Subject: Manipulator arm for our deep-sea sampling vehicle

Hello,

We are a start-up that runs a small crewed sampling vehicle. Marine biologists are booked for its first season, so we need a seven-function hydraulic manipulator arm with a gripper, on its own stand, on the vehicle's front deck. We expect to take ten a year. The first arms must dive this season.

The arm picks up rocks and works tools with T-handles of 13 to 19 mm bar. It must lift 68 kg at full reach, and reach at least 1.65 m from the axis on which it slews. The gripper should open to 180 mm and roll without end; every other joint should swing at least 100° and cross its range within 8 seconds, one joint at a time. The vehicle may settle with a 10° list, and the arm must still slew.

It works in sea water down to 4,000 m, and nobody will grease it between dives. Our crew changes worn seals on the ship with hand tools.

The vehicle supplies ISO 32 oil at 207 bar and 12 L/min. Servo valves, load-holding valves and a pressure compensator stay on our side, and our hoses end in M10 x 1 fittings. The pilot moves a small master arm, so our controller must know the angle of all six joints. It gives a 10 V reference through a nine-pin plug, which enters an M20 x 1.5 receptacle from below.

The stand is held by three M12 bolts; we drill our deck to your drawing. Its feet must stay within 1.0 x 0.9 m, and arm and stand together under 140 kg.

A small machining and welding shop will build the arms. It can make simple drilling and boring jigs, but there is no time or volume for moulds, dies or casting patterns.

Regards,
Vehicle lead

**Design reasoning**

**What 68 kg asks of each joint**

The load is 68 x 9.81 = 667 N. I set the pivots 170 mm from slewing axis to shoulder, then 608 mm to the elbow, 406 mm to the wrist and about 690 mm to the closed tips. That is about 1.87 m. By the volumes of its pieces, the moving arm beyond the post weighs about 55 kg. I ignore its buoyancy, because it also lifts on deck.

- Elbow, forearm level: 667 x 1.10 + 170 for its own weight = about 900 N m.
- Wrist pitch: 667 x 0.69 + 60 = about 520 N m.
- Wrist yaw, hand hanging down, turned 60° aside, vehicle listing 10°: (667 x 0.47 + 21) x sin 70° = about 315 N m.
- Shoulder: about 1,570 N m with the arm level, and 1,310 N m at the bottom of its range with the hand raised.
- Slewing at 10° list: (1,250 + 530) x sin 10° = about 310 N m.

**Cylinders, and where they pull**

Vane actuators would make compact joints, but oil leaks past the corners of a vane, so a shut valve would not hold the load still. A piston with a ring seal does. One cylinder per swinging joint it is, working on a lever through 120° or 125°.

The price is a weak lever at both ends of travel, so I size there. A 50 mm bore with a 25 mm rod pulls 0.9 x 20.7 MPa x 1,473 mm² = 27.4 kN, a tenth being lost to friction. On the elbow's 80 mm crank the lever shrinks to 36.7 mm, which gives 1,000 N m against 900. A 40 mm bore with an 18 mm rod would give 18.7 kN x 36.7 mm = 685 N m and fail.

The same crank at the shoulder would also fail: 1,000 against 1,310 N m. So the shoulder cylinder lies outside, from a pin in the post 204 mm from the shoulder to the far end of the upper arm. Its lever never falls below 60 mm: 1,660 N m. It lifts by pulling, so the load cannot buckle its long rod.

Pitch and yaw use the 40 mm bore and give 600 and 320 N m. Slewing uses the large bore at 80 bar: 386 N m.

At 20°/s the shoulder rod moves at most 0.349 x 204 = 71 mm/s. Over 1,963 mm² that is 8.4 L/min, inside the 12 supplied.

**A tall post held at both ends**

The load and the arm put about 1,780 N m on the slewing bearings. A short pivot with bearings 150 mm apart would load each with 12 kN. I use a post of 120 x 100 x 10 box section between a base plate and a top plate; with its bearings about 810 mm apart, each takes 2.2 kN from this moment. The slewing cylinder can add 10.6 kN x 60 / 810 = 0.8 kN at the top. A steel column beside the post carries the top plate. The post is hollow and slotted, so the shoulder cylinder's rod reaches its pin inside, and the hoses pass through.

**Links and pins**

The upper arm is two 10 mm side plates, 180 mm deep, welded to a web and a roof with the elbow cylinder between them. Its front is cut away at 112 mm round the elbow, because the crank sweeps 102 mm. Two 12 mm cheeks bolted outside carry the elbow pin. The forearm is 180 x 100 x 10 box section and holds the pitch cylinder; the wrist yoke is cut from 190 x 130 x 10.

Links are aluminium 6061-T6, anodised. Pins and rods are strain-hardened stainless 316 with a yield of 515 MPa. Of the rods, the small ones are stressed most, in the 10.1 mm neck beside the thread: 20.7 kN / 80 mm² = 260 MPa, and more under the piston's preload; fatigue there must still be worked out.

Main pins of 30 and 25 mm turn in bought PTFE-lined bushes, which need no grease. At the elbow each bush sees about 12.3 kN / (30 x 16) = 26 MPa against a rated 140.

**Endless roll without a longer hand**

Roll without end rules out hoses that twist, so a rotary union on the roll shaft feeds the gripper. A motor in line with the shaft would add about 170 mm to the hand and 113 N m to the pitch joint: 633 against 600. I put a bought 20 cm³ motor beside the shaft and drive by duplex chain, 11 to 18 teeth. That gives 58 N m, less 12 for seal drag, at 65 rpm. Two taper roller bearings carry the shaft.

**A gripper for rocks and T-handles**

A 50 mm cylinder is bored into the gripper's block. Its rod pulls both jaws shut through four links with 12.6 kN at 95 bar. The upper jaw's fingers stand 21 mm apart, so a 19 mm stem passes between them. V-shaped seats hold the bar.

**Forty megapascals outside**

At 4,000 m the sea presses with about 40 MPa. If the junction box held air, its 8 mm lid over a 70 mm square room would see 0.31 x 40 x (70/8)² = 950 MPa. So box, sensor cups and roll housing are filled with oil, bled, and joined to the compensator. Each of the six joints has a 5 kΩ potentiometer, 12 mA in all from the 10 V reference. The lined bushes insulate, so every group of aluminium pieces in sea water has its own zinc anode.

**Hoses and cables**

Seven functions need fourteen hoses, and the roll housing a drain. All fifteen start at a manifold with M10 x 1 threads right through, so the vehicle's hoses screw in from behind. A loop behind the post gives slack for slewing and shoulder; bellies inside the links give it for elbow and wrist. Clamps separate the loops, and acetal guides protect the hoses at the post's openings.

**What ten a year means for the shapes**

The metal pieces start as plate, box section, bar or tube, cut by laser or saw and, where needed, finished on mill or lathe. Post, upper arm and yoke are welded, then their main pivots are bored or reamed in line, because welding moves them; the post's foot plate alone is bored before. The stand is painted steel tube and plate, with S355 in legs, deck, gussets and column.

**Building and servicing**

The stand is welded first and the cylinders are leak-tested on the bench. The post goes into the base plate, then the top plate is aligned and the column's cap is reamed through it. The elbow cylinder slides into the upper arm before the forearm is fitted; then come shoulder cylinder, yoke and roll unit. Each joint gets its sensor as it is closed, and the hoses go in last. Four tie rods hold each joint's cylinder together, and screwed keepers hold most cylinder pins. The elbow cylinder comes out only with the forearm off.

**Check against the brief**

- Ten a year, no moulds, dies or patterns: met. First dives this season: to be shown.
- 68 kg at full reach: met on torque, at yaw only just; the structure and the grip to be load-tested. Elbow 900 of 1,000 N m, pitch 520 of 600, yaw 315 of 320 (a very thin margin), shoulder 1,310 of 1,660 at its weak end. Friction is a guess, so yaw must be load-tested too; if it fails, it needs a longer lever or a larger bore.
- Reach: met, about 1.87 m.
- Swing: met, 120° or more. Time: 6 s by flow at the slowest joint, not shown with cold oil at 11 m/s in its 4 mm hoses; the loss has to be calculated, and the hoses widened if it is too great.
- Endless roll: met. Opening: met, about 213 mm between the tips.
- T-handles of 13 to 19 mm: met, the seats shut on 12 mm and a 19 mm stem passes.
- Slewing at 10° list: met, 310 of 386 N m.
- 4,000 m and no grease: to be tested.
- Seals changed on board: to be tested, with the elbow cylinder the slowest.
- Oil supply: flow met, 8.4 of 12 L/min; the buyer has yet to confirm reliefs of 80 bar for slewing, 95 for the gripper and 140 for the roll motor. M10 x 1 hose threads, six angle signals, M20 x 1.5 receptacle: met.
- Feet: met, 900 x 740 mm. Three M12 bolts: met, about 2 kN in the most loaded with 68 kg at full reach; in A4-70 it yields at 38 kN.
- Mass: estimated at 126 kg, to be weighed.

Weak spots, still open:

- The roll drive turns a 68 kg load only if it is gripped within about 70 mm of its middle (46 / 667). The buyer must say whether that will do; more takes a larger motor.
- There are no brakes. The vehicle's valves hold the arm, so a burst hose lets a joint fall or the gripper open. So the manual keeps everyone out of the arm's reach until arm and load are set down and the oil supply is shut off. Holding valves on the cylinders and gripper would prevent the fall; the buyer is still to be asked.
- The pistons are the end stops, and the shoulder cylinder has no room for a stop tube. The blow at full speed isn't worked out yet, and may call for cushions.
- With the arm right down, shoulder and elbow cylinders pass about 2.6 mm apart. Tolerances and bending must be summed; if they use it up, the shoulder's travel must shrink.
- With the slewing cylinder stalled at 140 bar, I estimate 105 MPa at the upper arm's seam ends, 130 MPa at a vent, and 23 mm of spring at the tool. Welded 6061 yields at about 110 MPa, so slewing is limited to 80 bar, which the manual has set at the vehicle's valves before the arm is first driven. That leaves 105 x 80 / 140 = 60 MPa at the seams, 74 MPa at the vent, 13 mm of spring and 675 x 80 / 140 = 386 N m. With a 3 mm wall, a stalled arm might put 320 MPa into the corners of the column's foot. The wall is 5 mm, which raises the section modulus from 42 to 66 cm³: 320 x 42 / 66 = 204 MPa, below 355 / 1.5 = 237 MPa. Both need a load test.

design.py (build123d, millimetres) builds the pieces and their assembly, and ends with product, the parts list, where each made piece names the folder of its shop programs. Its other words: bodies: what moves as one, the first standing still; joins: how the copies of a body hold; joints: a tree, each at 0 in the pose drawn; loops: pins that close a linkage; couples: gears, screws, belts and cables; cables: drawn only; order: each copy with the way it comes from, and how far; show: about six seconds of the product at work; stands: false if it is held, hung or bolted down; mounted: what a wall, door or bench holds; yearly: how many are made in a year; spec: the ratings, loads, sizes and flows of such a product; drives: what moves each axis; tools: tool points with their payload; tolerances: datums, sizes and fits that matter, by piece. Part 1 of 4:

FILE: design.py
"""Seven-function subsea hydraulic manipulator on its deck stand.

Each link has a frame of its own: x outward along the link, y across it toward the near side, z up.
"""

import math
from collections import defaultdict, namedtuple
from contextlib import contextmanager

from build123d import *


# ---- Skeleton ----
SHOULDER_HEIGHT = 500  # over the floor
SHOULDER = (170, 0)  # in the post
ELBOW = (594, -130)  # in the upper arm
WRIST = (400, 68)  # in the forearm
YAW_X = 206  # in the yoke
UPPER_ANGLE, ELBOW_ANGLE, PITCH_ANGLE, YAW_ANGLE = 61, -104, 42, 8
RANGES = {"azimuth": [-85, 35], "shoulder": [-90, 30], "elbow": [-43, 82], "wrist pitch": [-91, 29], "wrist yaw": [-68, 52]}
PAYLOAD = 68  # kg at full reach
BAR, AZIMUTH_BAR, CLAW_BAR = 207, 80, 95  # the supply, and what azimuth and claw are limited to

# ---- Pivots ----
WALL, WIDTH, DEPTH, CORNER = 10, 100, 180, 8  # of the links
HALF, INNER = WIDTH / 2, WIDTH / 2 - WALL
PLAY, PRESS, LEAD_IN = 0.04, 0.05, 0.5  # off a running pin, onto a pressed one, chamfer
EDGE_BREAK = 0.3  # on the open edges of the large plates and tubes
Bush = namedtuple("Bush", "bore d length flange_d flange_t")  # ISO 3547, flanged and lined with PTFE: they run in sea water without grease
MAIN_BUSH, PITCH_BUSH, PIVOT_BUSH = Bush(30, 34, 16, 42, 2), Bush(25, 28, 16.5, 35, 1.5), Bush(25, 28, 11.5, 35, 1.5)
SHIM, END_PLAY, SHIM_RIM = 0.7, 0.3, 5  # the DIN 988 shims under each flange are picked to suit the measured gap and leave this play
MAIN_THRUST, THRUST = [bush.flange_t + SHIM + END_PLAY for bush in (MAIN_BUSH, PIVOT_BUSH)]  # the gaps between the links
MAIN_PIN, PIN_D, PIN_RIM, PIN_HEAD_T = MAIN_BUSH.bore, PIVOT_BUSH.bore, 5.5, 4
HUB_R, CROSS_SEAT, SLIM_CROSS = 38, 36, 5  # the hub round a pin, the seat of its cross screw, and that screw's size in a single wall
SLOT_W, SLOT_DEPTH = 3, 4  # in a pin's end, for the sensor's tang
TANG_W, TANG_Z, TANG_ROOM, TANG_LEAD = 5, (-1.2, -6.2), 0.2, (1.2, 0.6)  # the tang's width, root and tip, its room a side, and the slant at its tip
LEAF_T, LEAF_PRESS = 0.4, 0.04  # it is two spring leaves, whose crowns press on the slot's walls and leave no backlash
KEEPER_D, KEEPER_T, SMALL_KEEPER_D, SMALL_KEEPER_T = 34, 3, 26, 2.5
COLLAR_T, SHOULDER_COLLAR_D, ELBOW_COLLAR_D = 6, 50, 70
COLLAR_SLEEVE, RING_D, RING_SEAT, RING_PRESS = 32, 34, 4, 0.08  # the post's collars reach in to the rod's eye; elsewhere rings sit on the ends of the bushes

# ---- Cylinders: z runs from the cap's pin toward the rod, y along the pins; insides ----
Size = namedtuple("Size", "bore tube rod pin bush width height back front spigot head piston seal guide groove cord tie tie_at stud pitch flats eye_w eye_r eye_l port_z port_to gallery gallery_d")
LARGE = Size(bore=50, tube=60, rod=25, pin=25, bush=(28, 30), width=62, height=64, back=21, front=17, spigot=7, head=20, piston=19, seal=(39, 4.2), guide=(28, 15), groove=(2, 3), cord=2.5,
             tie=8, tie_at=(25, 24), stud=16, pitch=1.5, flats=(22, 0, 7), eye_w=32, eye_r=22, eye_l=33, port_z=5, port_to=18, gallery=19.5, gallery_d=4)
SMALL = Size(bore=40, tube=48.3, rod=18, pin=20, bush=(23, 20), width=48, height=54, back=16, front=14, spigot=7, head=16, piston=17, seal=(32.5, 3.2), guide=(20, 10), groove=(1.5, 2.5), cord=2,
             tie=6, tie_at=(21, 18), stud=12, pitch=1.25, flats=(15, 4, 12), eye_w=20, eye_r=17, eye_l=28, port_z=4, port_to=15, gallery=15.5, gallery_d=3)
# seal: root and width of the piston seal's groove, ISO 7425-1; guide: the rod's bush; groove and cord: the static O-rings; flats: across the rod's, from and to behind its shoulder
ROD_SEAL, BAND = (3.75, 3.2), (2.5, 5.6)  # depth and width of the grooves for rod and rotary seals, ISO 7425-2, and for wear bands, ISO 10766
SEAL_SQUEEZE, SEAL_LEAD = 0.12, (1.5, 0.6)  # of a sliding seal's height, and the slant by which a seal goes into a bore or onto a rod
O_RING_LEAD = (1.5, 0.8)  # the slant at the mouth of a bore that is pushed over a lid's or a shaft's O-ring
RELIEF, NECK_SQUEEZE = 3, 0.2  # the round groove between a thread and its shoulder; under a piston an O-ring lies in it, squeezed so much
PISTON_LEAD = (1, 0.35)  # ISO 3601-2: the slant by which a piston goes over that O-ring
SPANNER_HOLE, SOLID_EYE_L = (4, 5), 21  # in a piston, for a pin spanner; the yaw cylinder's eye is one with its rod, which leaves room for its stroke
Ram = namedtuple("Ram", "size stroke closed")  # closed: from pin to pin
AZIMUTH_RAM, SHOULDER_RAM, ELBOW_RAM = Ram(LARGE, 145, 283), Ram(LARGE, 339, 449), Ram(LARGE, 145, 362)
PITCH_RAM, YAW_RAM = Ram(SMALL, 115, 285), Ram(SMALL, 62, 145)
PORT_D, PORT_PITCH, PORT_THREAD, BANJO_L = 10, 1, 8, 26  # M10 x 1 ports with ISO 9974's length of thread, for DN4 hose ends
BLEED_PLUG, EXPANDER = (8, 1, 8), (6, 7)  # the taper plug by which a room is filled and bled, and the plug that shuts a cross drilling
EXPANDER_BITE = 0.15  # its ribbed sleeve grows by this when the ball is driven in

# ---- Post ----
POST_X, POST_L, END_PLATE_T, FOOT_T = 120, 745, 20, 35
FOOT_SEAT, DRIFT_D = 32, 8  # the depth of the pins that are pressed into the foot plate, and the hole to drive them out
BASE_TOP = -65
POST_FOOT = BASE_TOP + MAIN_THRUST + FOOT_T
POST_TOP = POST_FOOT + POST_L
TOP_PLATE_Z = POST_TOP + END_PLATE_T + THRUST
POST_PIN = (28, 146)  # takes the shoulder cylinder's rod
POST_SLOT_W, POST_SLOT_Z = 70, (46, 695)
HAND_HOLE, HAND_HOLE_Z = (42, 78), 663
POST_VENT, POST_VENT_D = (34, 357), 5  # in the near wall
HOSE_WINDOW, HOSE_WINDOW_Z = (70, 76), 92  # in the back
GUIDE, GUIDE_T, GUIDE_LIP, GUIDE_SCREWS = (84, 112), 8, 2, [(0, -47), (0, 47)]  # keeps the hoses off the window's edges
SLOT_GUIDE_Z, SLOT_GUIDE_SCREWS = (28, 110), [(-8, 36), (8, 36)]  # and off the foot of the slot
NOTCH_Z, NOTCH_TOP, NOTCH_TO = -10, 9, (12, -26)  # clears the azimuth rod, to these x on the near and the far side
AZIMUTH_LEVER, AZIMUTH_ANCHOR = (-20, 80), (-345, 80)
BRACKET_X, BRACKET_W, BRACKET_T, BRACKET_THROAT, BRACKET_LUG = (-66, 40), 60, 20, -34, 26  # the clevis that holds the azimuth cylinder's pin at both ends
BRACKET_SCREWS = [(x, y) for x in (-52, 27) for y in (-19, 19)]
EAR_T, EAR_TOP = 20, 42
LUG_T, LUG_X, LUG_Z, LUG_OUT = 8, 44, (590, 690), 55
CLIP_Y, CLIP_Z, CLIP_REACH, CLIP_D = 26, (290, 230), 18, 18

# ---- Anodes: the lined bushes insulate, so each link, cylinder and base part has its own; seats, threads, and the faces under nuts and screw heads are masked, and bond its pieces ----
ANODE_D, ANODE_T, POST_ANODE, UPPER_ANODE, FORE_ANODE, YOKE_ANODE = 50, 12, (0, 330), (300, 50), (230, 41), (34, -72)  # on the far side
BUTTON_D, BUTTON_T, BUTTON_SCREW = 22, 8, (5, 16)  # the small anode
TOP_ANODE, BASE_ANODE, MANIFOLD_ANODE = (-200, -200), (-392, 22), (14, 60)  # under the top plate, on the base plate's tail, behind the manifold
HOUSING_ANODE, NECK_ANODE, BLOCK_ANODE = (-54, -17), (96, 120), (177, 0)  # behind the motor, and on the far sides of gooseneck and claw block

# ---- Base and stand ----
BASE_T, TOP_PLATE_T, DECK_T, CAP_T = 20, 15, 20, 10
BASE_BOLTS = [(-137 - 75 * k, 28) for k in range(3)]
BASE_DOWEL, BASE_DOWELS, WASHER = (12, 40), [(-80, 30), (-275, 85)], (17, 30, 3)  # the dowels take the azimuth cylinder's torque into the deck; ISO 7089 under the M16 bolts
DECK_TAIL = (-410, 72)  # the end and the width of the tail that carries the anchor bracket
SPACER_D, SPACER_L, SPACERS = 36, 92, [(-176, 10), (-268, 10), (-268, -90)]  # faced to suit the welded stand
FITTED_D, FITTED_L, FITTED_THREAD = 17, 145, 27  # DIN 609 M16: their shanks dowel the top plate to the column's cap
TOP_BOLTS = [(-107, -120), (-135, -83)]
STAND_WALL, STAND_R, LEG, BEAM_H, BRACE = 3, 4, 100, 40, 40
BEAM_X, FOOT_L, LEG_X = (-300, 600), 320, (-100, -250)
SLEEVE_D, BEAM_BOLT, FOOT_BOLT = 22, (870, -25), (280, 0)  # the floor bolts clamp through welded sleeves
FLOOD_D, FLOOD_END, BRACE_FLOOD_END = 10, 15, 60  # every tube that is welded shut floods and drains by a hole near each end, on the far side
COLUMN, COLUMN_WALL, COLUMN_AT = (120, 100), 5, (-180, -62)  # the wall carries a stalled arm's moment at the column's foot
GUSSET, GUSSET_T, GUSSET_TOE, GUSSET_SLANT = (116, 130), 6, 15, 30  # reach and depth: one from each side wall of the legs carries the deck under the column
DECK_TOP = BASE_TOP - BASE_T
BEAM_TOP = BEAM_H - SHOULDER_HEIGHT
LEG_L = DECK_TOP - DECK_T - BEAM_TOP
COLUMN_L = TOP_PLATE_Z - SPACER_L - CAP_T - DECK_TOP
LONG_BRACE, KNEE_BRACE = (330, 30), (176, 45)  # rise and slope
MANIFOLD, MANIFOLD_T, MANIFOLD_X, MANIFOLD_TOP, PAD_W = (104, 120), 25, -170, 265, 36  # behind the column
MANIFOLD_PORTS = [(44 + 22 * i, 16 + 22 * k) for k in range(5) for i in range(3)]
MANIFOLD_BOLTS, MANIFOLD_GAP, CONNECTOR_AT = [(14, 20), (14, 100)], 8, (-350, 16)

# ---- Upper arm ----
UPPER_END, UPPER_CUT_R = 638, 112
KNUCKLE_PIN, ELBOW_BASE = (592, 65), (176, -6)
WEB_X, WEB_W, WEB_T = (70, 484), 88, 8  # under the side plates' edges
ROOF_X, ROOF_Z, ROOF_WINDOW, ROOF_WINDOW_X = (254, 520), 20, (46, 30), 379  # between the two cylinders it closes the arm to a box; the window is over the elbow cylinder's banjo
MOUTH_W, WEB_MOUTHS, ROOF_MOUTHS = 60, (30, 15), (15, 30)  # web and roof end in round mouths, so deep at the rear and in front, which unload the ends of their seams
CROSS_TUBE, CROSS_TUBE_R, CROSS_TUBE_X = (80, 45), 12, 85  # on the web: it keeps the arm's open rear from twisting under a side load, and floods through the first vent of each side plate
BRIDGE_T, BRIDGE_Z, BRIDGE_BEVEL = 12, (-8, 62), 4
VENT_D, VENTS = 9, [(90, -57), (232, 9), (232, 34), (364, -14), (356, -64)]
CLAMP_X, CLAMP_SCREWS = 134, (-14, 76)
CHEEK_T, CHEEK_R, CHEEK_BOLTS = 12, 44, [(537, 34), (405, -51)]
CHEEK_DOWEL, CHEEK_DOWELS = (20, 20), [(440, -62), (462, -28)]  # with the knuckle pin they carry the elbow's load

# ---- Forearm ----
FORE_MID, HEEL_R, FORE_TAIL = 41, 49, 80
PITCH_BASE = (57, FORE_MID)
TAIL_ANGLE, CRANK_T = 163, 15  # the crank that the elbow cylinder pulls
TAIL = (FORE_TAIL * math.cos(math.radians(TAIL_ANGLE)), FORE_TAIL * math.sin(math.radians(TAIL_ANGLE)))
CRANK_SCREWS = [(-26, -10), (-5, 28)]
FORE_TOP_X, FORE_BOTTOM_X = (120, 296), 70  # where the top wall lies, and where the bottom wall starts
CROSS_ANGLE, HEEL_SEAT = -42, 44  # of the cross screws in ear and nose; the elbow's stands upright in the far wall, near the pin's end where it bends least
FORE_CLAMP_X, FORE_CLAMP_SCREW = 140, 35.5

# ---- Wrist yoke ----
YOKE_W, YOKE_H, YOKE_TOP, YOKE_REAR, TONGUE_R = 130, 190, 68, -44, 32
YOKE_BOTTOM = YOKE_TOP - YOKE_H
YOKE_WEB_X, YOKE_WEB_T, CHEEK_FRONT = 50, 20, 90
YOKE_WEB_TOP, HOSE_NOTCH_Z = 8, (-54, -6)  # the web ties the knuckle to both walls, and the wrist's hoses pass it on the far side
HOSE_NOTCH_R = (12, 28)  # the notch's lower and upper corner: the strip over it deepens toward the knuckle
GROMMET_AT, GROMMET_D, GROMMET_RIM = (35, -12), 14, 2  # the pitch sensor's cable passes the web here, and leaves the yoke ahead of the forearm's sweep
PITCH_LEVER, YAW_ANCHOR, YAW_Z, ACCESS_D = (-13, -64), (29, -4), 33, 28
ANCHOR_HEAD, ANCHOR_FLATS, ANCHOR_L, ANCHOR_THREAD = (30, 6), 24, 75, (12, 16)  # the yaw cylinder's pin
KNUCKLE_W, KNUCKLE_REAR = 44, 14
YAW_KEY, YAW_KEY_OUT = (5, 16), 18  # a dowel in the upper yaw pin lies in a slot behind it, where the tongue is whole

# ---- Roll unit: x along the roll axis, from the yaw axis ----
HOUSING, HOUSING_BEVEL, HOUSING_X, HOUSING_SCREW, COVER_T, MOTOR_PLATE_T = 70, 2, (-74, 68), 27, 8, 12
ROLL_Z = YOKE_BOTTOM + WALL + THRUST + HOUSING / 2
FRONT_BEARING, REAR_BEARING, BEARING_X, CUP_PRESS = (40, 62, 15, 12), (25, 47, 15, 11.5), 45, 0.04  # 32908 and 32005: bore, outside, cone and cup
CONE_RELIEF, DRAIN_AT, COVER_SEAL, BLEED_X = (57, 1), (-22, -21.5, -17), 38, -62  # both bearings' rooms are full of oil, and open to the drain
CONE_TRAVEL, WAIST_D, REAR_ROOM = 2, 30, (40, -14)  # the rear cone stands clear of the shaft's shoulder, so that the locknut sets both bearings
UNION_D, UNION_SEALS, UNION_WAYS, OIL_D, OIL_OFF = 36, (18, 29, 40), (34.5, 23.5), 11, 8.5  # the ways that open and shut the claw, well ahead of the lower yaw pin's socket
UNION_X, UNION_GAP, UNION_WAY, UNION_PORT_Z = (6, 14), 0.3, (2.75, 3.5), (-7, 11)  # the cone that leads the ground land into the seals; the ring grooves lie in the housing
HUB_D, FLANGE_X, ROLL_FLANGE_D, TRANSFER_R = 50, (120, 132), 88, 33
CHAIN_PITCH, ROLLER_D, TOOTH_W, ROWS, LINKS = 12.7, 8.51, 7, (93.5, 107.5), 26  # ISO 606 08B-2
SPROCKET_TEETH, PINION_TEETH, MOTOR_ANGLE, SPROCKET_PLAY = 18, 11, 54, 0.08
MOTOR_D, MOTOR_SQUARE, MOTOR_REAR, MOTOR_SCREW, MOTOR_PILOT, MOTOR_SHAFT, PINION_X = 48, 44, -100, 17, 32, 16, (82, 116)
MOTOR_PORTS, MOTOR_CC, MOTOR_BAR, SEAL_DRAG = (-88, -66), 20, 140, 12  # SEAL_DRAG: N m that the union takes while the claw grips
ROLL_KEY, MOTOR_KEY = (10, 6, 32, 2.3), (5, 5, 22, 2.3)  # low and normal parallel keys: width, height, length, depth in the hub
YAW_LEVER, HORN_DOWEL, HORN_DOWELS = (-3, -35), (10, 20), [(-32, 2), (36, 2)]
NECK_FOOT, NECK_DOWEL = (38, 73), (12, 30)  # the gooseneck stands on the horn's top, close under its bush, and takes half of the yaw pin's load
NECK_BOLTS, NECK_DOWELS = [[(53, -y), (53, y)] for y in (10, 25)]
DOWEL_PLAY, DOWEL_POSITION = 0.03, 0.02  # horn and gooseneck slip onto the dowels that are pressed in below them; the zone in which each seat lies
HORN_BOLTS = [(-32, -20, 57), (32, -20, 77)]  # and the height of their seats
FORK_REAR, FORK_R, FORK_SPINE, MOTOR_RELIEF = -22, 24, 21, (15, 86)  # the horn's fork holds the yaw rod's eye, and bears under the tongue
HORN_TOP = YAW_Z - ROLL_Z - SMALL.eye_w / 2 - 0.5
FORK_TOP = YOKE_TOP - WALL - THRUST - ROLL_Z
NECK_Z, NECK_T, NECK_W, NECK_X = YOKE_TOP - ROLL_Z + THRUST, 14, 72, (-40, 136)
NECK_WINDOW, NECK_WINDOW_X = 18, 118  # over the chain

# ---- Claw ----
BLOCK_X, BLOCK_W, BLOCK_H, BLOCK_FLAT, BLOCK_NECK, BLOCK_NOSE = 248, 100, 116, 71, (90, 150), 205
BLOCK_PIN, BLOCK_BOLT, BLOCK_SEAT = (233, 45), (23, 27), 211
LINK_L, LINK_R, FINGER_T, FINGER_PIN, CLAW_STROKE = 74, 23, 8, (-27, 32), 34  # the fingers pass each other
THROAT_SEAT, HOOK_SEAT = [(28, 37, 6), (33, 49, 4), (44, 56, 5)], [(85, 108, 1), (84, 117, 3), (100, 119, 4)]  # V seats that shut on bar down to 12 mm
CLAW_PIN_D, CLAW_BUSH_D, LINK_HOLE, BLADE_T, SIDE_PLAY = 16, 18, 12, 20.4, 0.3  # the stem of a 19 mm T-handle passes between the upper fingers
FINGER_BOLTS, CLAW_NOSE, CLAW_FLATS = [(34, 79), (69, 118)], 16, 46
JAW_PIVOT = BLOCK_PIN[0] + math.sqrt(LINK_L ** 2 - (BLOCK_PIN[1] - FINGER_PIN[1]) ** 2) - FINGER_PIN[0]
LINK_Y = BLOCK_FLAT / 2 + 0.3
UPPER_FINGER_Y, LOWER_FINGER_Y = BLADE_T / 2 + SIDE_PLAY, LINK_Y - SIDE_PLAY - FINGER_T  # their inner faces
CLAW_BORE_END = FLANGE_X[1] + LARGE.spigot + LARGE.piston + CLAW_STROKE + 2

# ---- Sensors and junction box ----
CUP_D, CUP_H, CUP_ROOM, CUP_FLOOR, LID_T, CUP_SCREW_R, CUP_SOCKET_Z = 70, 25, 46, 5, 5, 29, 11
STRAP_T, STRAP_SCREWS, ELBOW_STRAP_BOLTS = 8, (44, 58), (80, 146)
PILOT_D, PILOT_PLAY, STRAP_RECESS = PIVOT_BUSH.d, 0.1, 5.5  # a cup is centred in its strap, and the strap on the end of the joint's bush
SHOULDER_STRAP_ANGLE, PITCH_STRAP_ANGLE, ELBOW_STRAP_ANGLE = 8, 27, 90
PITCH_SOCKET_TURN = -35  # from the strap: the socket looks at the yoke's notch
PIN_SUNK = 3  # a pin's end lies this far under its sensor cup
BOX, BOX_H, BOX_ROOM, BOX_FLOOR, BOX_LID_T, BOX_SCREW, BOX_Z = 88, 33, 70, 13, 8, 38, 460
BOX_MOUNTS, BOX_BLEED_X = [(0, -25), (0, 25)], -28  # screwed on from inside the post, so that the lid comes off by itself
GASKET_T, GASKET_GAP = 1, 0.8  # free, and squeezed
Coupling = namedtuple("Coupling", "thread pitch flats shell sleeve length")  # a keyed socket in a wall, and its plug with a screwed sleeve
SENSOR_COUPLING, TRUNK_COUPLING, SOCKET_Z = Coupling(8, 1, 11, 9, 12, 24), Coupling(12, 1.25, 15, 13, 17, 30), (-6, 4, 14)
CONNECTOR_THREAD, CONNECTOR_Z = (20, 1.5), (-45, 30)  # in the base plate: the vehicle plugs in from below
BOX_SOCKETS = [(14 * k, -1, SENSOR_COUPLING) for k in range(-2, 3)] + [(-14, 1, SENSOR_COUPLING), (14, 1, TRUNK_COUPLING)]
BOX_SOCKET_Z, BOARD, BOARD_T, BOARD_CORNER, BOARD_SCREW, BOARD_HOLE, BOARD_LIFT = 24, 58, 1.6, 3, 24.5, 3.2, 3
REFERENCE_VOLTS, POT_OHMS = 10, 5000
PLUG_Y, PLUG_SPREAD = 12, 0.8  # the plugs stand in line with their sockets, a little closer together

# ---- Hoses and cables ----
HOSE_D, CABLE_D, TRUNK_D, PIGTAIL_D, LANE = 7.5, 6, 10, 3, 8
CLAMP_T, CLAMP_BACK, CLAMP_PITCH, CLAMP_BITE = 15, 6, 8.8, 0.3  # combs press the lines against a link's wall
CLAMP_HOSES, CLAMP_CABLES = [19 + CLAMP_PITCH * k for k in range(6)], (-28, -36)  # on both walls of the upper arm
FORE_HOSES, FORE_CABLES = [CLAMP_PITCH * k for k in range(-3, 4)], (0, 4, 6)  # under the forearm's top wall; the cables lie under these hoses
WAVE_R, WAVE_CREST, WAVE_TROUGH = 25, 70, 40  # the roll motor's rear hose rises so far out of its belly, along the forearm's far wall

X, Y, Z = Vector(1, 0, 0), Vector(0, 1, 0), Vector(0, 0, 1)
COARSE = {3: 0.5, 4: 0.7, 5: 0.8, 6: 1, 8: 1.25, 10: 1.5, 12: 1.75, 16: 2}
CLEARANCE = {3: 3.4, 4: 4.5, 5: 5.5, 6: 6.6, 8: 9, 10: 11, 12: 13.5, 16: 17.5}


# ---- Sketches and features ----

Lobe = namedtuple("Lobe", "x y r")
Bore = namedtuple("Bore", "kind at way d depth sink pitch thread", defaults=(0, 0, 0))


def polar(r, angle, about=(0, 0)):
    return about[0] + r * math.cos(math.radians(angle)), about[1] + r * math.sin(math.radians(angle))


def square(half_x, half_y=None):
    return [(i * half_x, k * (half_y or half_x)) for i, k in ((1, 1), (-1, 1), (-1, -1), (1, -1))]


def outline(*corners):
    """A face through corners (x, y), rounded corners (x, y, r), and lobes, which it wraps like a belt."""
    if sum(a[0] * b[1] - a[1] * b[0] for a, b in zip(corners, corners[1:] + corners[:1])) < 0:
        corners = corners[::-1]
    centres = [Vector(c[0], c[1]) for c in corners]
    radii = [c.r if isinstance(c, Lobe) else 0 for c in corners]
    sides = []
    for k in range(len(corners)):
        n = (k + 1) % len(corners)
        run = centres[n] - centres[k]
        out = Vector(polar(1, math.degrees(math.atan2(run.Y, run.X) - math.acos((radii[k] - radii[n]) / run.length))))
        sides.append([centres[k] + out * radii[k], centres[n] + out * radii[n], Z.cross(out)])
    arcs = []
    for corner, before, after in zip(corners, sides[-1:] + sides, sides):
        if len(corner) == 3:
            if not isinstance(corner, Lobe):
                back = corner[2] * math.tan(math.radians(before[2].get_angle(after[2])) / 2)
                before[1], after[0] = before[1] - before[2] * back, after[0] + after[2] * back
            arcs.append(Edge.make_tangent_arc(before[1], before[2], after[0]))
    return Face(Wire(arcs + [Edge.make_line(a, b) for a, b, _ in sides if (b - a).length > 1e-6]))


def oblong(w, h, r=0, at=(0, 0)):
    return outline(*[(at[0] + x, at[1] + y, r)[:3 if r else 2] for x, y in square(w / 2, h / 2)])


def disc(d, at=(0, 0)):
    return Face(Wire.make_circle(d / 2, Plane(origin=(*at, 0))))


def hexagon(flats):
    return outline(*[polar(flats / math.sqrt(3), 60 * k) for k in range(6)])


def box_section(w, h, wall, r, at=(0, 0)):
    return oblong(w, h, r, at) - oblong(w - 2 * wall, h - 2 * wall, max(r - wall, 0), at)


def prism(sketch, axis, start, end, mode=Mode.ADD):
    """Extrudes along an axis. The sketch lies in (y, z) for X, (x, z) for Y, and (x, y) for Z."""
    plane = {"X": Plane.YZ, "Y": Plane.XZ, "Z": Plane.XY}[axis]
    way = {"X": X, "Y": Y, "Z": Z}[axis]
    extrude(Pos(way * min(start, end)) * (plane * sketch), amount=abs(end - start), dir=way, mode=mode)


def steps(start, *lengths, chamfer=LEAD_IN, inside=False):
    """The half section of a shaft or a bore from start through (diameter, end) pairs, its free edges chamfered."""
    points, way = [], -1 if inside else 1
    for k, (d, end) in enumerate(lengths):
        near = [way * (d - lengths[i][0]) / 2 > 1.5 * chamfer if 0 <= i < len(lengths) else True for i in (k - 1, k + 1)]
        near = [free and chamfer > 0 for free in near]
        points += [(start, d / 2 - way * chamfer), (start + chamfer, d / 2)] if near[0] else [(start, d / 2)]
        points += [(end - chamfer, d / 2), (end, d / 2 - way * chamfer)] if near[1] else [(end, d / 2)]
        start = end
    return outline((points[0][0], 0), *points, (start, 0))


def turn(section, axis="Z", mode=Mode.ADD):
    """Revolves a half section, given as (along the axis, radius)."""
    plane = Plane.XY if axis == "X" else Plane(origin=(0, 0, 0), x_dir=Z, z_dir=Y)
    revolve(plane * section, Axis.X if axis == "X" else Axis.Z, mode=mode)


def groove(start, width, d1, d2, axis="Z"):
    turn(outline((start, d1 / 2), (start + width, d1 / 2), (start + width, d2 / 2), (start, d2 / 2)), axis, Mode.SUBTRACT)


def seal_lead(at, way, d, axis="Z", inside=True, size=SEAL_LEAD):
    """The slant at the mouth of a bore, or on the end of a rod, from `at` along `way`."""
    long, deep = size
    side = 1 if inside else -1
    turn(outline((at, d / 2 + side * deep), (at + way * long, d / 2), (at + way * long, d / 2 - side), (at, d / 2 - side)), axis, Mode.SUBTRACT)


def drilled(at, way, d, depth, sink=0):
    return Bore("drill", Vector(at), way, d, depth, sink)


def countersunk(at, way, screw, depth):
    return drilled(at, way, CLEARANCE[screw], depth, round(2.24 * screw + 0.1, 1))


def spot_faced(at, way, d, depth):
    return Bore("flat", Vector(at), way, d, depth)


def seat(at, way, d, depth):
    """A blind, flat-bottomed hole that fits a pin."""
    return Bore("seat", Vector(at), way, d, depth, d + 2 * LEAD_IN)


def reamed(at, way, d, depth):
    return Bore("ream", Vector(at), way, d, depth, d + 2 * LEAD_IN)


def tapped(at, way, d, thread, pitch=None, depth=None):
    pitch = pitch or COARSE[d]
    return Bore("tap", Vector(at), way, d, depth or thread + 2 * pitch, 0, pitch, thread)


def tapped_through(at, way, d, depth, pitch=None):
    return tapped(at, way, d, depth, pitch, depth)


def port(at, way, depth):
    return Bore("port", Vector(at), way, PORT_D, depth, 0, PORT_PITCH, PORT_THREAD + 1.5)


def bleed_hole(at, way, wall):
    return tapped_through(at, way, BLEED_PLUG[0], wall, BLEED_PLUG[1])


def button_hole(at, way):
    """For a small anode's screw."""
    return tapped(at, way, BUTTON_SCREW[0], BUTTON_SCREW[1] - BUTTON_T + 1.5)


def cross_drilling(at, way, depth):
    """An oil way that an expander plug shuts."""
    return [spot_faced(at, way, *EXPANDER), spot_faced(Vector(at) + way * EXPANDER[1], way, EXPANDER[0] - 1, depth - EXPANDER[1])]


def core(bore):
    return round(bore.d - bore.pitch + 0.01, 1)


def drill(bores):
    tools = []
    for b in bores:
        r, sunk = b.d / 2, max(b.sink - b.d, 0) / 2
        points = [(0, r + sunk), (sunk, r)] if sunk else [(0, r)]
        points += [(b.thread, r), (b.thread, core(b) / 2), (b.depth, core(b) / 2)] if 0 < b.thread < b.depth else [(b.depth, r)]
        tool = Solid.revolve(outline((0, 0), *points, (b.depth, 0)), 360, Axis.X)
        tools.append(tool.moved(Plane(origin=b.at, z_dir=b.way).location * Rot(0, -90, 0)))
    add(tools, mode=Mode.SUBTRACT)


def female(bores):
    return [{"male": False, "d": b.d, "pitch": b.pitch, "from": list(b.at), "to": list(b.at + b.way * b.thread)} for b in bores if b.thread]


def male(d, pitch, start, end, way=Z):
    return {"male": True, "d": d, "pitch": pitch, "from": list(way * start), "to": list(way * end)}


def plate(sketch, thickness, bores=()):
    with BuildPart() as part:
        prism(sketch, "Z", 0, thickness)
        drill(bores) if bores else None
    return part.part


def sleeve(d, bore, length, chamfer=LEAD_IN):
    with BuildPart() as part:
        turn(steps(0, (d, length), chamfer=chamfer))
        turn(steps(0, (bore, length), chamfer=chamfer, inside=True), mode=Mode.SUBTRACT)
    return part.part


def down(points, top, make, *sizes):
    """The same hole at each point of a plate's top face."""
    return [make((x, y, top), -Z, *sizes) for x, y in points]


def cup_screws(angle=0, about=(0, 0)):
    return [polar(CUP_SCREW_R, angle + 30 + 60 * k, about) for k in range(6)]


def between(rear, front, low, high):
    """A rectangle by its edges."""
    return outline((rear, low), (front, low), (front, high), (rear, high))


def cross_screw(centre, angle, thickness):
    """The seat and the hole of the screw that keys a pin to its hub, in a plate."""
    way = -Vector(polar(1, angle))
    return [spot_faced((*polar(HUB_R, angle, centre), thickness / 2), way, 11, HUB_R - CROSS_SEAT),
            drilled((*polar(CROSS_SEAT, angle, centre), thickness / 2), way, CLEARANCE[6], CROSS_SEAT - MAIN_PIN / 2 + 2)]


# ---- Stand ----

BEAM_HOLES, FOOT_HOLES = [down([bolt], BEAM_H, drilled, SLEEVE_D, BEAM_H) for bolt in (BEAM_BOLT, FOOT_BOLT)]
BRACKET_AT = [(AZIMUTH_ANCHOR[0] + x, AZIMUTH_ANCHOR[1] + y) for x, y in BRACKET_SCREWS]
DECK_HOLES = [*down(BASE_BOLTS, DECK_T, tapped_through, 16, DECK_T), *down(BASE_DOWELS, DECK_T, reamed, BASE_DOWEL[0], DECK_T), *down([AZIMUTH_ANCHOR, *BRACKET_AT], DECK_T, drilled, CLEARANCE[10], DECK_T)]
CAP_HOLES = down(SPACERS, CAP_T, reamed, FITTED_D, CAP_T)
PAD_HOLES = down([(y + MANIFOLD_GAP, z) for y, z in MANIFOLD_BOLTS], CAP_T, tapped_through, 8, CAP_T)


def flood_holes(length, half, way=Z, end=FLOOD_END, wall=STAND_WALL):
    return [drilled(way * at + Y * half, Y * -math.copysign(1, half), FLOOD_D, wall) for at in (end, length - end)]


def beam(length, bores):
    with BuildPart() as part:
        prism(box_section(LEG, BEAM_H, STAND_WALL, STAND_R, (0, BEAM_H / 2)), "X", 0, length)
        chamfer(part.faces().filter_by(Axis.X).edges(), EDGE_BREAK)
        drill(bores)
    return part.part


def brace_length(rise, slope):
    return rise / math.sin(math.radians(slope))


def brace_holes(rise, slope):
    return flood_holes(round(brace_length(rise, slope)), -BRACE / 2, X, BRACE_FLOOD_END)


LEG_HOLES, COLUMN_HOLES = flood_holes(LEG_L, -LEG / 2), flood_holes(COLUMN_L, -COLUMN[1] / 2, wall=COLUMN_WALL)


def brace(rise, slope):
    """Along x from the leg to the floor beam, mitred to both."""
    length, lean = brace_length(rise, slope), math.tan(math.radians(slope))
    with BuildPart() as part:
        prism(box_section(BRACE, BRACE, STAND_WALL, STAND_R), "X", -BRACE, length + BRACE)
        prism(outline((BRACE * lean, -BRACE), (length - BRACE / lean, -BRACE), (length + BRACE / lean, BRACE), (-BRACE * lean, BRACE)), "Y", -BRACE, BRACE, Mode.INTERSECT)
        drill(brace_holes(rise, slope))
    return part.part


def make_floor_beam():
    return beam(BEAM_X[1] - BEAM_X[0], BEAM_HOLES)


def make_floor_foot():
    return beam(FOOT_L, FOOT_HOLES)


def make_bolt_sleeve():
    return sleeve(SLEEVE_D, CLEARANCE[12], BEAM_H)


def make_leg():
    with BuildPart() as part:
        prism(box_section(LEG, LEG, STAND_WALL, STAND_R), "Z", 0, LEG_L)
        chamfer(part.faces().filter_by(Axis.Z).edges(), EDGE_BREAK)
        drill(LEG_HOLES)
    return part.part


def make_long_brace():
    return brace(*LONG_BRACE)


def make_knee_brace():
    return brace(*KNEE_BRACE)


def make_column():
    return plate(box_section(*COLUMN, COLUMN_WALL, STAND_R), COLUMN_L, COLUMN_HOLES)


def make_deck():
    end, (near, far) = DECK_TAIL[0], [AZIMUTH_ANCHOR[1] + side * DECK_TAIL[1] / 2 for side in (1, -1)]
    tail = [(-260, 106, 20), (-300, near, 20), (end, near, 6), (end, far, 6), (-335, far, 20), (-306, 6, 10)]
    return plate(outline((-44, 106, 6), *tail, (-306, -6, 6), (-248, -120, 6), (-112, -120, 6), (-44, -6, 6)), DECK_T, DECK_HOLES)


def make_gusset():
    reach, deep = GUSSET
    return plate(outline((0, 0), (reach, 0), (reach, GUSSET_TOE), (GUSSET_TOE, deep), (0, deep)), GUSSET_T)


def make_column_cap():
    return plate(outline((-105, -18, 6), (-160, 60, 10), (-292, 60, 10), (-292, -120, 10), (-105, -120, 10)), CAP_T, CAP_HOLES)


def make_manifold_pad():
    return plate(oblong(PAD_W, MANIFOLD[1], 0, (PAD_W / 2, MANIFOLD[1] / 2)), CAP_T, PAD_HOLES)


# ---- Base ----

BRACKET_FLOOR, BRACKET_ROOF = [NOTCH_Z - BASE_TOP + side * (LARGE.width / 2 + 0.5) for side in (-1, 1)]
BRACKET_TOP = BRACKET_ROOF + BRACKET_T
BASE_HOLES = [reamed((0, 0, BASE_T), -Z, MAIN_BUSH.d, BASE_T), *down(BASE_BOLTS, BASE_T, drilled, CLEARANCE[16], BASE_T), *down([AZIMUTH_ANCHOR], BASE_T, reamed, LARGE.pin, BASE_T),
              *down(BRACKET_AT, BASE_T, drilled, CLEARANCE[10], BASE_T), *down([CONNECTOR_AT], BASE_T, tapped_through, CONNECTOR_THREAD[0], BASE_T, CONNECTOR_THREAD[1]),
              *down(BASE_DOWELS, BASE_T, reamed, BASE_DOWEL[0], BASE_T), *down([BASE_ANODE], BASE_T, button_hole)]
BRACKET_HOLES = [reamed((0, 0, BRACKET_TOP), -Z, LARGE.pin, BRACKET_TOP),
                 *[tapped((x, y, 0), Z, 10, 18) if x < BRACKET_THROAT else tapped_through((x, y, 0), Z, 10, BRACKET_FLOOR) for x, y in BRACKET_SCREWS]]
TOP_HOLES = [reamed((0, 0, TOP_PLATE_T), -Z, PIVOT_BUSH.d, TOP_PLATE_T), *down(SPACERS, TOP_PLATE_T, reamed, FITTED_D, TOP_PLATE_T), tapped_through((*TOP_ANODE, 0), Z, 6, TOP_PLATE_T),
             *down(cup_screws(180), TOP_PLATE_T, tapped, 4, 8), *down(TOP_BOLTS, TOP_PLATE_T, tapped_through, 10, TOP_PLATE_T)]
MANIFOLD_HOLES = [*down(MANIFOLD_PORTS, MANIFOLD_T, tapped_through, PORT_D, MANIFOLD_T, PORT_PITCH), *down(MANIFOLD_BOLTS, MANIFOLD_T, drilled, CLEARANCE[8], MANIFOLD_T),
                  button_hole((*MANIFOLD_ANODE, 0), Z)]
SPACER_HOLES = [reamed((0, 0, SPACER_L), -Z, FITTED_D, SPACER_L)]


def make_base_plate():
    return plate(outline(Lobe(0, 0, 64), (-230, 64, 60), (-275, 124, 20), (-415, 124, 10), (-415, -4, 10), (-108, -4, 10), (-108, -64, 10)), BASE_T, BASE_HOLES)


def make_anchor_bracket():
    rear, front = BRACKET_X
    with BuildPart() as part:
        prism(outline((rear, 0), (front, 0), (front, BRACKET_FLOOR), (BRACKET_THROAT, BRACKET_FLOOR, 9), (BRACKET_THROAT, BRACKET_ROOF, 9), (BRACKET_LUG, BRACKET_ROOF),
                      (BRACKET_LUG, BRACKET_TOP, 4), (rear, BRACKET_TOP, 20)), "Y", -BRACKET_W / 2, BRACKET_W / 2)
        drill(BRACKET_HOLES)
    return part.part


def make_top_plate():
    return plate(outline((50, 42, 24), (-40, 42, 30), (-80, 34, 30), (-292, 34, 10), (-292, -290, 20), (-165, -270, 20), (-78, -155, 20), (-72, -58, 12), (50, -58, 8)), TOP_PLATE_T, TOP_HOLES)


def make_spacer_post():
    with BuildPart() as part:
        turn(steps(0, (SPACER_D, SPACER_L)))
        drill(SPACER_HOLES)
    return part.part


def make_manifold():
    return plate(oblong(*MANIFOLD, 4, (MANIFOLD[0] / 2, MANIFOLD[1] / 2)), MANIFOLD_T, MANIFOLD_HOLES)


# ---- Post ----

POST_BACK = -POST_X / 2
POST_HOLES = [reamed((POST_PIN[0], HALF, POST_PIN[1]), -Y, COLLAR_SLEEVE, WIDTH), tapped_through((POST_ANODE[0], -HALF, POST_ANODE[1]), Y, 6, WALL),
              *[drilled((POST_BACK, y, BOX_Z + z), X, CLEARANCE[5], WALL) for y, z in BOX_MOUNTS], drilled((POST_VENT[0], HALF, POST_VENT[1]), -Y, POST_VENT_D, WALL),
              *[tapped_through((POST_BACK, CLIP_Y - CLIP_REACH, z), X, 6, WALL) for z in CLIP_Z],
              *[tapped_through((POST_BACK, y, HOSE_WINDOW_Z + z), X, 5, WALL) for y, z in GUIDE_SCREWS], *[tapped_through((-POST_BACK, y, z), -X, 5, WALL) for y, z in SLOT_GUIDE_SCREWS]]
GUIDE_HOLES, SLOT_GUIDE_HOLES = [down(screws, GUIDE_T, drilled, CLEARANCE[5], GUIDE_T) for screws in (GUIDE_SCREWS, SLOT_GUIDE_SCREWS)]
HEAD_PLATE_HOLES = [reamed((0, 0, END_PLATE_T), -Z, PIN_D, END_PLATE_T), drilled((POST_BACK, 0, END_PLATE_T / 2), X, CLEARANCE[6], (POST_X - PIN_D) / 2 + 2)]
FOOT_PLATE_HOLES = [seat((0, 0, 0), Z, MAIN_PIN, FOOT_SEAT), drilled((0, 0, FOOT_SEAT), Z, DRIFT_D, FOOT_T - FOOT_SEAT),
                    seat((*AZIMUTH_LEVER, FOOT_T), -Z, LARGE.pin, FOOT_SEAT), drilled((*AZIMUTH_LEVER, FOOT_T - FOOT_SEAT), -Z, DRIFT_D, FOOT_T - FOOT_SEAT)]
EAR_HOLES = [reamed((0, 0, EAR_T), -Z, MAIN_PIN, EAR_T), *cross_screw((0, 0), CROSS_ANGLE, EAR_T)]


def notch(end):
    return outline((POST_BACK - 20, POST_FOOT - 20), (end, POST_FOOT - 20), (end, NOTCH_TOP, 12), (POST_BACK - 20, NOTCH_TOP))


def post_slot():
    return oblong(POST_SLOT_W, POST_SLOT_Z[1] - POST_SLOT_Z[0], POST_SLOT_W / 2, (0, sum(POST_SLOT_Z) / 2))


def hose_window():
    return oblong(*HOSE_WINDOW, 20, (0, HOSE_WINDOW_Z))


def hand_hole():
    return oblong(*HAND_HOLE, HAND_HOLE[0] / 2, (0, HAND_HOLE_Z))


def make_post():
    with BuildPart() as part:
        prism(box_section(POST_X, WIDTH, WALL, CORNER), "Z", POST_FOOT, POST_TOP)
        prism(post_slot(), "X", 0, POST_X, Mode.SUBTRACT)
        prism(hose_window(), "X", -POST_X, 0, Mode.SUBTRACT)
        prism(hand_hole(), "Y", 0, WIDTH, Mode.SUBTRACT)
        prism(notch(NOTCH_TO[0]), "Y", 0, WIDTH, Mode.SUBTRACT)
        prism(notch(NOTCH_TO[1]), "Y", -WIDTH, 0, Mode.SUBTRACT)
        drill(POST_HOLES)
    return part.part


def make_hose_guide():
    return plate(oblong(*GUIDE, 20) - oblong(*[size - 2 * GUIDE_LIP for size in HOSE_WINDOW], 20 - GUIDE_LIP), GUIDE_T, GUIDE_HOLES)


def make_slot_guide():
    (low, high), side, tongue, r = SLOT_GUIDE_Z, GUIDE[0] / 2, EAR_Y - EAR_T / 2 - 1, POST_SLOT_W / 2 - GUIDE_LIP
    edge = outline((tongue, low, 4), (tongue, EAR_TOP + 1), (side, EAR_TOP + 1, 4), (side, high, 3), (-side, high, 3), (-side, EAR_TOP + 1, 4), (-tongue, EAR_TOP + 1), (-tongue, low, 4))
    return plate(edge - oblong(2 * r, 2 * (high - POST_SLOT_Z[0] - GUIDE_LIP), r, (0, high)), GUIDE_T, SLOT_GUIDE_HOLES)


def make_head_plate():
    return plate(oblong(POST_X, WIDTH, CORNER), END_PLATE_T, HEAD_PLATE_HOLES)


def make_foot_plate():
    back, front = POST_BACK, -POST_BACK
    return plate(outline((front, HALF, CORNER), (25, HALF, 20), Lobe(*AZIMUTH_LEVER, 26), (back, HALF, CORNER), (back, -HALF, CORNER), (front, -HALF, CORNER)), FOOT_T, FOOT_PLATE_HOLES)


def make_shoulder_ear():
    root = POST_X / 2 - SHOULDER[0]
    return plate(outline((root, POST_FOOT - FOOT_T), (root, EAR_TOP), Lobe(0, 0, HUB_R)), EAR_T, EAR_HOLES)


def make_stow_lug():
    tall = LUG_Z[1] - LUG_Z[0]
    return plate(outline((0, 0), (LUG_OUT - 15, 0, 8), (LUG_OUT, tall, 8), (0, tall - 10)) - disc(14, (LUG_OUT / 2 - 6, 20)), LUG_T)


# ---- Upper arm ----

STRAP_POINTS = [polar(r, SHOULDER_STRAP_ANGLE) for r in STRAP_SCREWS]
CLAMP_H, FORE_CLAMP_H = HOSE_D + CLAMP_BACK, HOSE_D + CABLE_D + CLAMP_BACK
CLAMP_HOLES = [tapped_through((z, 0, CLAMP_T / 2), Y, 5, CLAMP_H) for z in CLAMP_SCREWS]
RELIEF_R = UPPER_CUT_R + 3


def side_holes(near):
    """The near plate's outer face is z = 0, the far one's z = WALL. Only the bush goes in from the inner face."""
    outer, way = (0, Z) if near else (WALL, -Z)
    return [reamed((0, 0, WALL - outer), -way, MAIN_BUSH.d, WALL), *[reamed((*p, outer), way, LARGE.pin, WALL) for p in (KNUCKLE_PIN, ELBOW_BASE)],
            *[reamed((*p, outer), way, CHEEK_DOWEL[0], WALL) for p in CHEEK_DOWELS], *[drilled((*p, outer), way, VENT_D, WALL) for p in VENTS],
            *[tapped_through((*p, outer), way, 8, WALL) for p in CHEEK_BOLTS], *[tapped_through((*p, outer), way, 6, WALL) for p in (STRAP_POINTS if near else [UPPER_ANODE])],
            *[countersunk((CLAMP_X, z, outer), way, 5, WALL) for z in CLAMP_SCREWS]]


def upper_side():
    rear = DEPTH / 2
    return outline((UPPER_END, rear, 28), (28, rear, 10), (-72, 46, 25), (-62, -46, 55), (40, -rear, 120), (UPPER_END, -rear)) - disc(2 * UPPER_CUT_R, ELBOW)


def make_near_side_plate():
    return plate(upper_side(), WALL, side_holes(True))


def make_far_side_plate():
    return plate(upper_side(), WALL, side_holes(False))


def mouthed(ends, width, depths):
    radii = [MOUTH_W ** 2 / (8 * depth) + depth / 2 for depth in depths]
    return between(*ends, -width / 2, width / 2) - [disc(2 * r, (x + way * (depth - r), 0)) for x, way, depth, r in zip(ends, (1, -1), depths, radii)]


def make_upper_web():
    return plate(mouthed(WEB_X, WEB_W, WEB_MOUTHS), WEB_T)


def make_upper_roof():
    return plate(mouthed(ROOF_X, 2 * INNER, ROOF_MOUTHS) - oblong(*ROOF_WINDOW, ROOF_WINDOW[1] / 2, (ROOF_WINDOW_X, 0)), WALL)


def make_cross_tube():
    return plate(box_section(*CROSS_TUBE, WALL, CROSS_TUBE_R), 2 * INNER)


def make_bridge():
    """Its lower edge, which the hoses pass, is bevelled."""
    half, bevel = (BRIDGE_Z[1] - BRIDGE_Z[0]) / 2, BRIDGE_BEVEL
    with BuildPart() as part:
        prism(outline((half, 0), (bevel - half, 0), (-half, bevel), (-half, BRIDGE_T - bevel), (bevel - half, BRIDGE_T), (half, BRIDGE_T)), "Y", -INNER, INNER)
        for side in (1, -1):
            prism(oblong(44, 18, 9, (0, side * 18)), "Z", 0, BRIDGE_T, Mode.SUBTRACT)
    return part.part


def comb_slot(at, d, under=0):
    """Open toward the link's wall, at y = 0; under: the line that lies between it and the wall."""
    return outline(Lobe(at, under + d / 2 - CLAMP_BITE, d / 2), (at - d / 2, -1), (at + d / 2, -1))


def make_hose_clamp():
    bar = outline((CLAMP_CABLES[-1] - 8, 0), (CLAMP_SCREWS[1] + 7, 0), (CLAMP_SCREWS[1] + 7, CLAMP_H, 4), (CLAMP_CABLES[-1] - 8, CLAMP_H, 4))
    return plate(bar - [comb_slot(z, HOSE_D) for z in CLAMP_HOSES] - [comb_slot(z, CABLE_D) for z in CLAMP_CABLES], CLAMP_T, CLAMP_HOLES)


def cheek_holes(near):
    """The near cheek's outer face is z = 0, the far one's z = CHEEK_T."""
    outer, way = (0, Z) if near else (CHEEK_T, -Z)
    holes = [reamed((*ELBOW, outer), way, MAIN_BUSH.d, CHEEK_T), reamed((*KNUCKLE_PIN, outer), way, LARGE.pin, CHEEK_T), *[countersunk((*p, outer), way, 8, CHEEK_T) for p in CHEEK_BOLTS],
             *[seat((*p, CHEEK_T - outer), -way, CHEEK_DOWEL[0], CHEEK_DOWEL[1] - WALL + 0.3) for p in CHEEK_DOWELS]]
    return holes + [tapped_through((*polar(r, ELBOW_STRAP_ANGLE, ELBOW), outer), way, 8, CHEEK_T) for r in ELBOW_STRAP_BOLTS if near]


def cheek(near):
    with BuildPart() as part:
        prism(outline(Lobe(*ELBOW, CHEEK_R), (UPPER_END, DEPTH / 2, 28), (560, DEPTH / 2, 10), (344, -50, 26), (409, -90, 30)), "Z", 0, CHEEK_T)
        prism(disc(2 * RELIEF_R, ELBOW), "Z", *((CHEEK_T - MAIN_THRUST, CHEEK_T) if near else (0, MAIN_THRUST)), Mode.SUBTRACT)
        drill(cheek_holes(near))
    return part.part


def make_near_cheek():
    return cheek(True)


def make_far_cheek():
    return cheek(False)

# ---- Forearm ----

FORE_TOP, FORE_BOTTOM, FORE_X = FORE_MID + DEPTH / 2, FORE_MID - DEPTH / 2, (-HEEL_R, WRIST[0] + HUB_R)
NOSE_WAY, NOSE_Y = -Vector(polar(1, CROSS_ANGLE)[0], 0, polar(1, CROSS_ANGLE)[1]), WALL / 2 - HALF
NOSE_AT = Vector(WRIST[0], NOSE_Y, WRIST[1])
FORE_HOLES = [reamed((0, HALF, 0), -Y, MAIN_PIN, WIDTH), reamed((WRIST[0], HALF, WRIST[1]), -Y, PIN_D, WIDTH), reamed((PITCH_BASE[0], HALF, PITCH_BASE[1]), -Y, SMALL.pin, WIDTH),
              *[countersunk((x, side * HALF, z), -Y * side, 6, WALL) for side in (1, -1) for x, z in CRANK_SCREWS], tapped_through((FORE_ANODE[0], -HALF, FORE_ANODE[1]), Y, 6, WALL),
              spot_faced(NOSE_AT - NOSE_WAY * HUB_R, NOSE_WAY, 12, HUB_R - CROSS_SEAT), drilled(NOSE_AT - NOSE_WAY * CROSS_SEAT, NOSE_WAY, CLEARANCE[SLIM_CROSS], CROSS_SEAT - PIN_D / 2 + 2),
              spot_faced((0, NOSE_Y, FORE_BOTTOM), Z, 12, HEEL_R - HEEL_SEAT), drilled((0, NOSE_Y, -HEEL_SEAT), Z, CLEARANCE[SLIM_CROSS], HEEL_SEAT - MAIN_PIN / 2 + 2),
              *[countersunk((FORE_CLAMP_X, side * FORE_CLAMP_SCREW, FORE_TOP), -Z, 5, WALL) for side in (1, -1)]]
CRANK_HOLES = [*down([(0, 0)], CRANK_T, reamed, MAIN_PIN, CRANK_T), *down([TAIL], CRANK_T, reamed, LARGE.pin, CRANK_T), *down([PITCH_BASE], CRANK_T, reamed, SMALL.pin, CRANK_T),
               *down(CRANK_SCREWS, CRANK_T, tapped_through, 6, CRANK_T)]
FORE_CLAMP_HOLES = [tapped((side * FORE_CLAMP_SCREW, 0, CLAMP_T / 2), Y, 5, 12) for side in (1, -1)]


def forearm_side():
    return outline(Lobe(0, 0, HEEL_R), (328, FORE_BOTTOM, 24), Lobe(*WRIST, HUB_R), (372, FORE_TOP, 20), (24, FORE_TOP, 50))


def opening(edge, far, r):
    """A cut between the side walls of a box section, from edge out to its end."""
    return outline((edge, -INNER, r), (edge, INNER, r), (far, INNER), (far, -INNER))


def top_openings():
    return opening(FORE_TOP_X[0], FORE_X[0], INNER - 2), opening(FORE_TOP_X[1], FORE_X[1], 10)


def bottom_opening():
    return opening(FORE_BOTTOM_X, FORE_X[0], 10)


def make_forearm():
    with BuildPart() as part:
        prism(box_section(WIDTH, DEPTH, WALL, CORNER, (0, FORE_MID)), "X", *FORE_X)
        prism(forearm_side(), "Y", -WIDTH, WIDTH, Mode.INTERSECT)
        for sketch in top_openings():
            prism(sketch, "Z", FORE_MID, FORE_TOP, Mode.SUBTRACT)
        prism(bottom_opening(), "Z", FORE_BOTTOM, FORE_MID, Mode.SUBTRACT)
        drill(FORE_HOLES)
    return part.part


def make_elbow_crank():
    return plate(outline(Lobe(0, 0, HUB_R), Lobe(*PITCH_BASE, 20), Lobe(*TAIL, 22)), CRANK_T, CRANK_HOLES)


def make_forearm_clamp():
    bar = outline((0.5 - INNER, 0), (INNER - 0.5, 0), (INNER - 0.5, FORE_CLAMP_H, 4), (0.5 - INNER, FORE_CLAMP_H, 4))
    return plate(bar - [comb_slot(y, HOSE_D) for y in FORE_HOSES] - [comb_slot(FORE_HOSES[k], CABLE_D, HOSE_D) for k in FORE_CABLES], CLAMP_T, FORE_CLAMP_HOLES)


# ---- Wrist yoke ----

YOKE_HALF, YOKE_X = YOKE_W / 2, (YOKE_REAR, YAW_X + TONGUE_R)
YOKE_IN, YOKE_ROOF, YOKE_FLOOR, YAW_SPIGOT = YOKE_HALF - WALL, YOKE_TOP - WALL, YOKE_BOTTOM + WALL, (20, 12)
PITCH_SHIM = YOKE_IN - HALF - PITCH_BUSH.flange_t - END_PLAY
SHELF_Z = YAW_Z - SMALL.width / 2 - 0.5
YAW_SEAT = reamed((YAW_X, 0, YOKE_TOP), -Z, PIN_D, WALL)
YOKE_HOLES = [reamed((0, YOKE_HALF, 0), -Y, PITCH_BUSH.d, YOKE_W), *[drilled((PITCH_LEVER[0], side * YOKE_HALF, PITCH_LEVER[1]), -Y * side, ACCESS_D, WALL) for side in (1, -1)],
              *[tapped_through((x, YOKE_HALF, z), -Y, 6, WALL) for x, z in [polar(r, PITCH_STRAP_ANGLE) for r in STRAP_SCREWS]],
              YAW_SEAT, reamed((*YAW_ANCHOR, YOKE_TOP), -Z, SMALL.pin, WALL), reamed((YAW_X, 0, YOKE_BOTTOM), Z, PIVOT_BUSH.d, WALL),
              tapped_through((YOKE_ANODE[0], -YOKE_HALF, YOKE_ANODE[1]), Y, 6, WALL)]
YOKE_WEB_HOLES = down([GROMMET_AT], YOKE_WEB_T, drilled, GROMMET_D, YOKE_WEB_T)
KNUCKLE_SLOT, KNUCKLE_SLOT_X = SMALL.eye_w + 1, PITCH_LEVER[0] + SMALL.eye_r + 4
KNUCKLE_HOLES = [reamed((PITCH_LEVER[0], KNUCKLE_W / 2, PITCH_LEVER[1]), -Y, SMALL.pin, KNUCKLE_W),
                 seat((*YAW_ANCHOR, SHELF_Z), -Z, SMALL.pin, SHELF_Z - YOKE_TOP + ANCHOR_L), tapped((*YAW_ANCHOR, YOKE_TOP - ANCHOR_L), -Z, ANCHOR_THREAD[0], ANCHOR_THREAD[1] + 3)]


def yoke_rear_waste():
    """What the sides lose at the rear, to leave the cheeks."""
    edge = outline((70, YOKE_TOP), (54, 50, 20), (YOKE_REAR, 44, 36), (YOKE_REAR, -82, 45), (22, YOKE_BOTTOM, 60), (70, YOKE_BOTTOM))
    return oblong(140, YOKE_H + 20, 0, (0, YOKE_TOP - YOKE_H / 2)) - edge


def yoke_front_waste():
    """What the sides lose in front, with a round notch for the roll motor."""
    return outline((YOKE_X[1] + 10, YOKE_FLOOR), (YOKE_X[1] + 10, YOKE_ROOF), (126, YOKE_ROOF, 12), (112, 32, 12), (74, 26, 20), (74, -16, 16), (CHEEK_FRONT, -30, 12), (CHEEK_FRONT, YOKE_FLOOR, 12))


def tongue_waste(full, neck):
    """What the top or the bottom wall loses in front, to leave its tongue."""
    keep = outline((full, -YOKE_HALF), (neck, -TONGUE_R, 20), Lobe(YAW_X, 0, TONGUE_R), (neck, TONGUE_R, 20), (full, YOKE_HALF))
    return oblong(200, YOKE_W + 20, 0, (full + 100, 0)) - keep


def anchor_waste():
    """What the top wall loses at the rear, round the tab that anchors the yaw cylinder."""
    x, y = YAW_ANCHOR
    return outline((YOKE_REAR, -YOKE_W), (56, -YOKE_W), (56, y - 23, 10), (x - 19, y - 23, 18), (x - 19, y + 23, 18), (56, y + 23, 10), (56, YOKE_W), (YOKE_REAR, YOKE_W))


def yoke_top_waste():
    return tongue_waste(132, 166), anchor_waste()


def yoke_bottom_waste():
    return tongue_waste(110, 180), outline((YOKE_REAR, -YOKE_IN), (YOKE_WEB_X - 2, -YOKE_IN, 10), (YOKE_WEB_X - 2, YOKE_IN, 10), (YOKE_REAR, YOKE_IN))


def yaw_key_slot():
    width = YAW_KEY[0] + PILOT_PLAY
    return outline((YAW_X, -width / 2), (YAW_X, width / 2), Lobe(YAW_X - YAW_KEY_OUT, 0, width / 2))


def make_yoke():
    with BuildPart() as part:
        prism(box_section(YOKE_W, YOKE_H, WALL, CORNER, (0, YOKE_TOP - YOKE_H / 2)), "X", *YOKE_X)
        for side in (1, -1):
            prism(yoke_rear_waste(), "Y", side * YOKE_IN, side * YOKE_W, Mode.SUBTRACT)
            prism(yoke_front_waste(), "Y", side * YOKE_IN, side * YOKE_W, Mode.SUBTRACT)
        for top, bottom in zip(yoke_top_waste(), yoke_bottom_waste()):
            prism(top, "Z", YOKE_ROOF, YOKE_TOP, Mode.SUBTRACT)
            prism(bottom, "Z", YOKE_BOTTOM, YOKE_FLOOR, Mode.SUBTRACT)
        drill(YOKE_HOLES)
        prism(yaw_key_slot(), "Z", YOKE_TOP - YAW_KEY[0], YOKE_TOP, Mode.SUBTRACT)
    return part.part


def make_yoke_web():
    (low, high), inner = HOSE_NOTCH_Z, -KNUCKLE_W / 2
    way = outline((-YOKE_W, low), (inner, low, HOSE_NOTCH_R[0]), (inner, high, HOSE_NOTCH_R[1]), (-YOKE_W, high))
    return plate(between(-YOKE_IN, YOKE_IN, YOKE_FLOOR, YOKE_WEB_TOP) - way, YOKE_WEB_T, YOKE_WEB_HOLES)


def make_knuckle():
    with BuildPart() as part:
        prism(outline((YOKE_WEB_X, SHELF_Z), (KNUCKLE_REAR, SHELF_Z), (KNUCKLE_REAR, -34, 12), Lobe(*PITCH_LEVER, 19), (28, -106, 10), (YOKE_WEB_X, -106)), "Y", -KNUCKLE_W / 2, KNUCKLE_W / 2)
        prism(oblong(80, KNUCKLE_SLOT, 0, (KNUCKLE_SLOT_X - 40, 0)), "Z", YOKE_BOTTOM, 0, Mode.SUBTRACT)
        drill(KNUCKLE_HOLES)
    return part.part


# ---- Roll unit ----

def pitch_radius(teeth):
    return CHAIN_PITCH / 2 / math.sin(math.pi / teeth)


def chain_layout():
    """The centre distance at which the chain closes, the slant of its spans, and their length."""
    big, small, distance = pitch_radius(SPROCKET_TEETH), pitch_radius(PINION_TEETH), 70
    for _ in range(20):
        slant = math.degrees(math.asin((big - small) / distance))
        span = (LINKS - SPROCKET_TEETH * (180 + 2 * slant) / 360 - PINION_TEETH * (180 - 2 * slant) / 360) * CHAIN_PITCH / 2
        distance = math.hypot(span, big - small)
    return round(distance, 2), slant, span
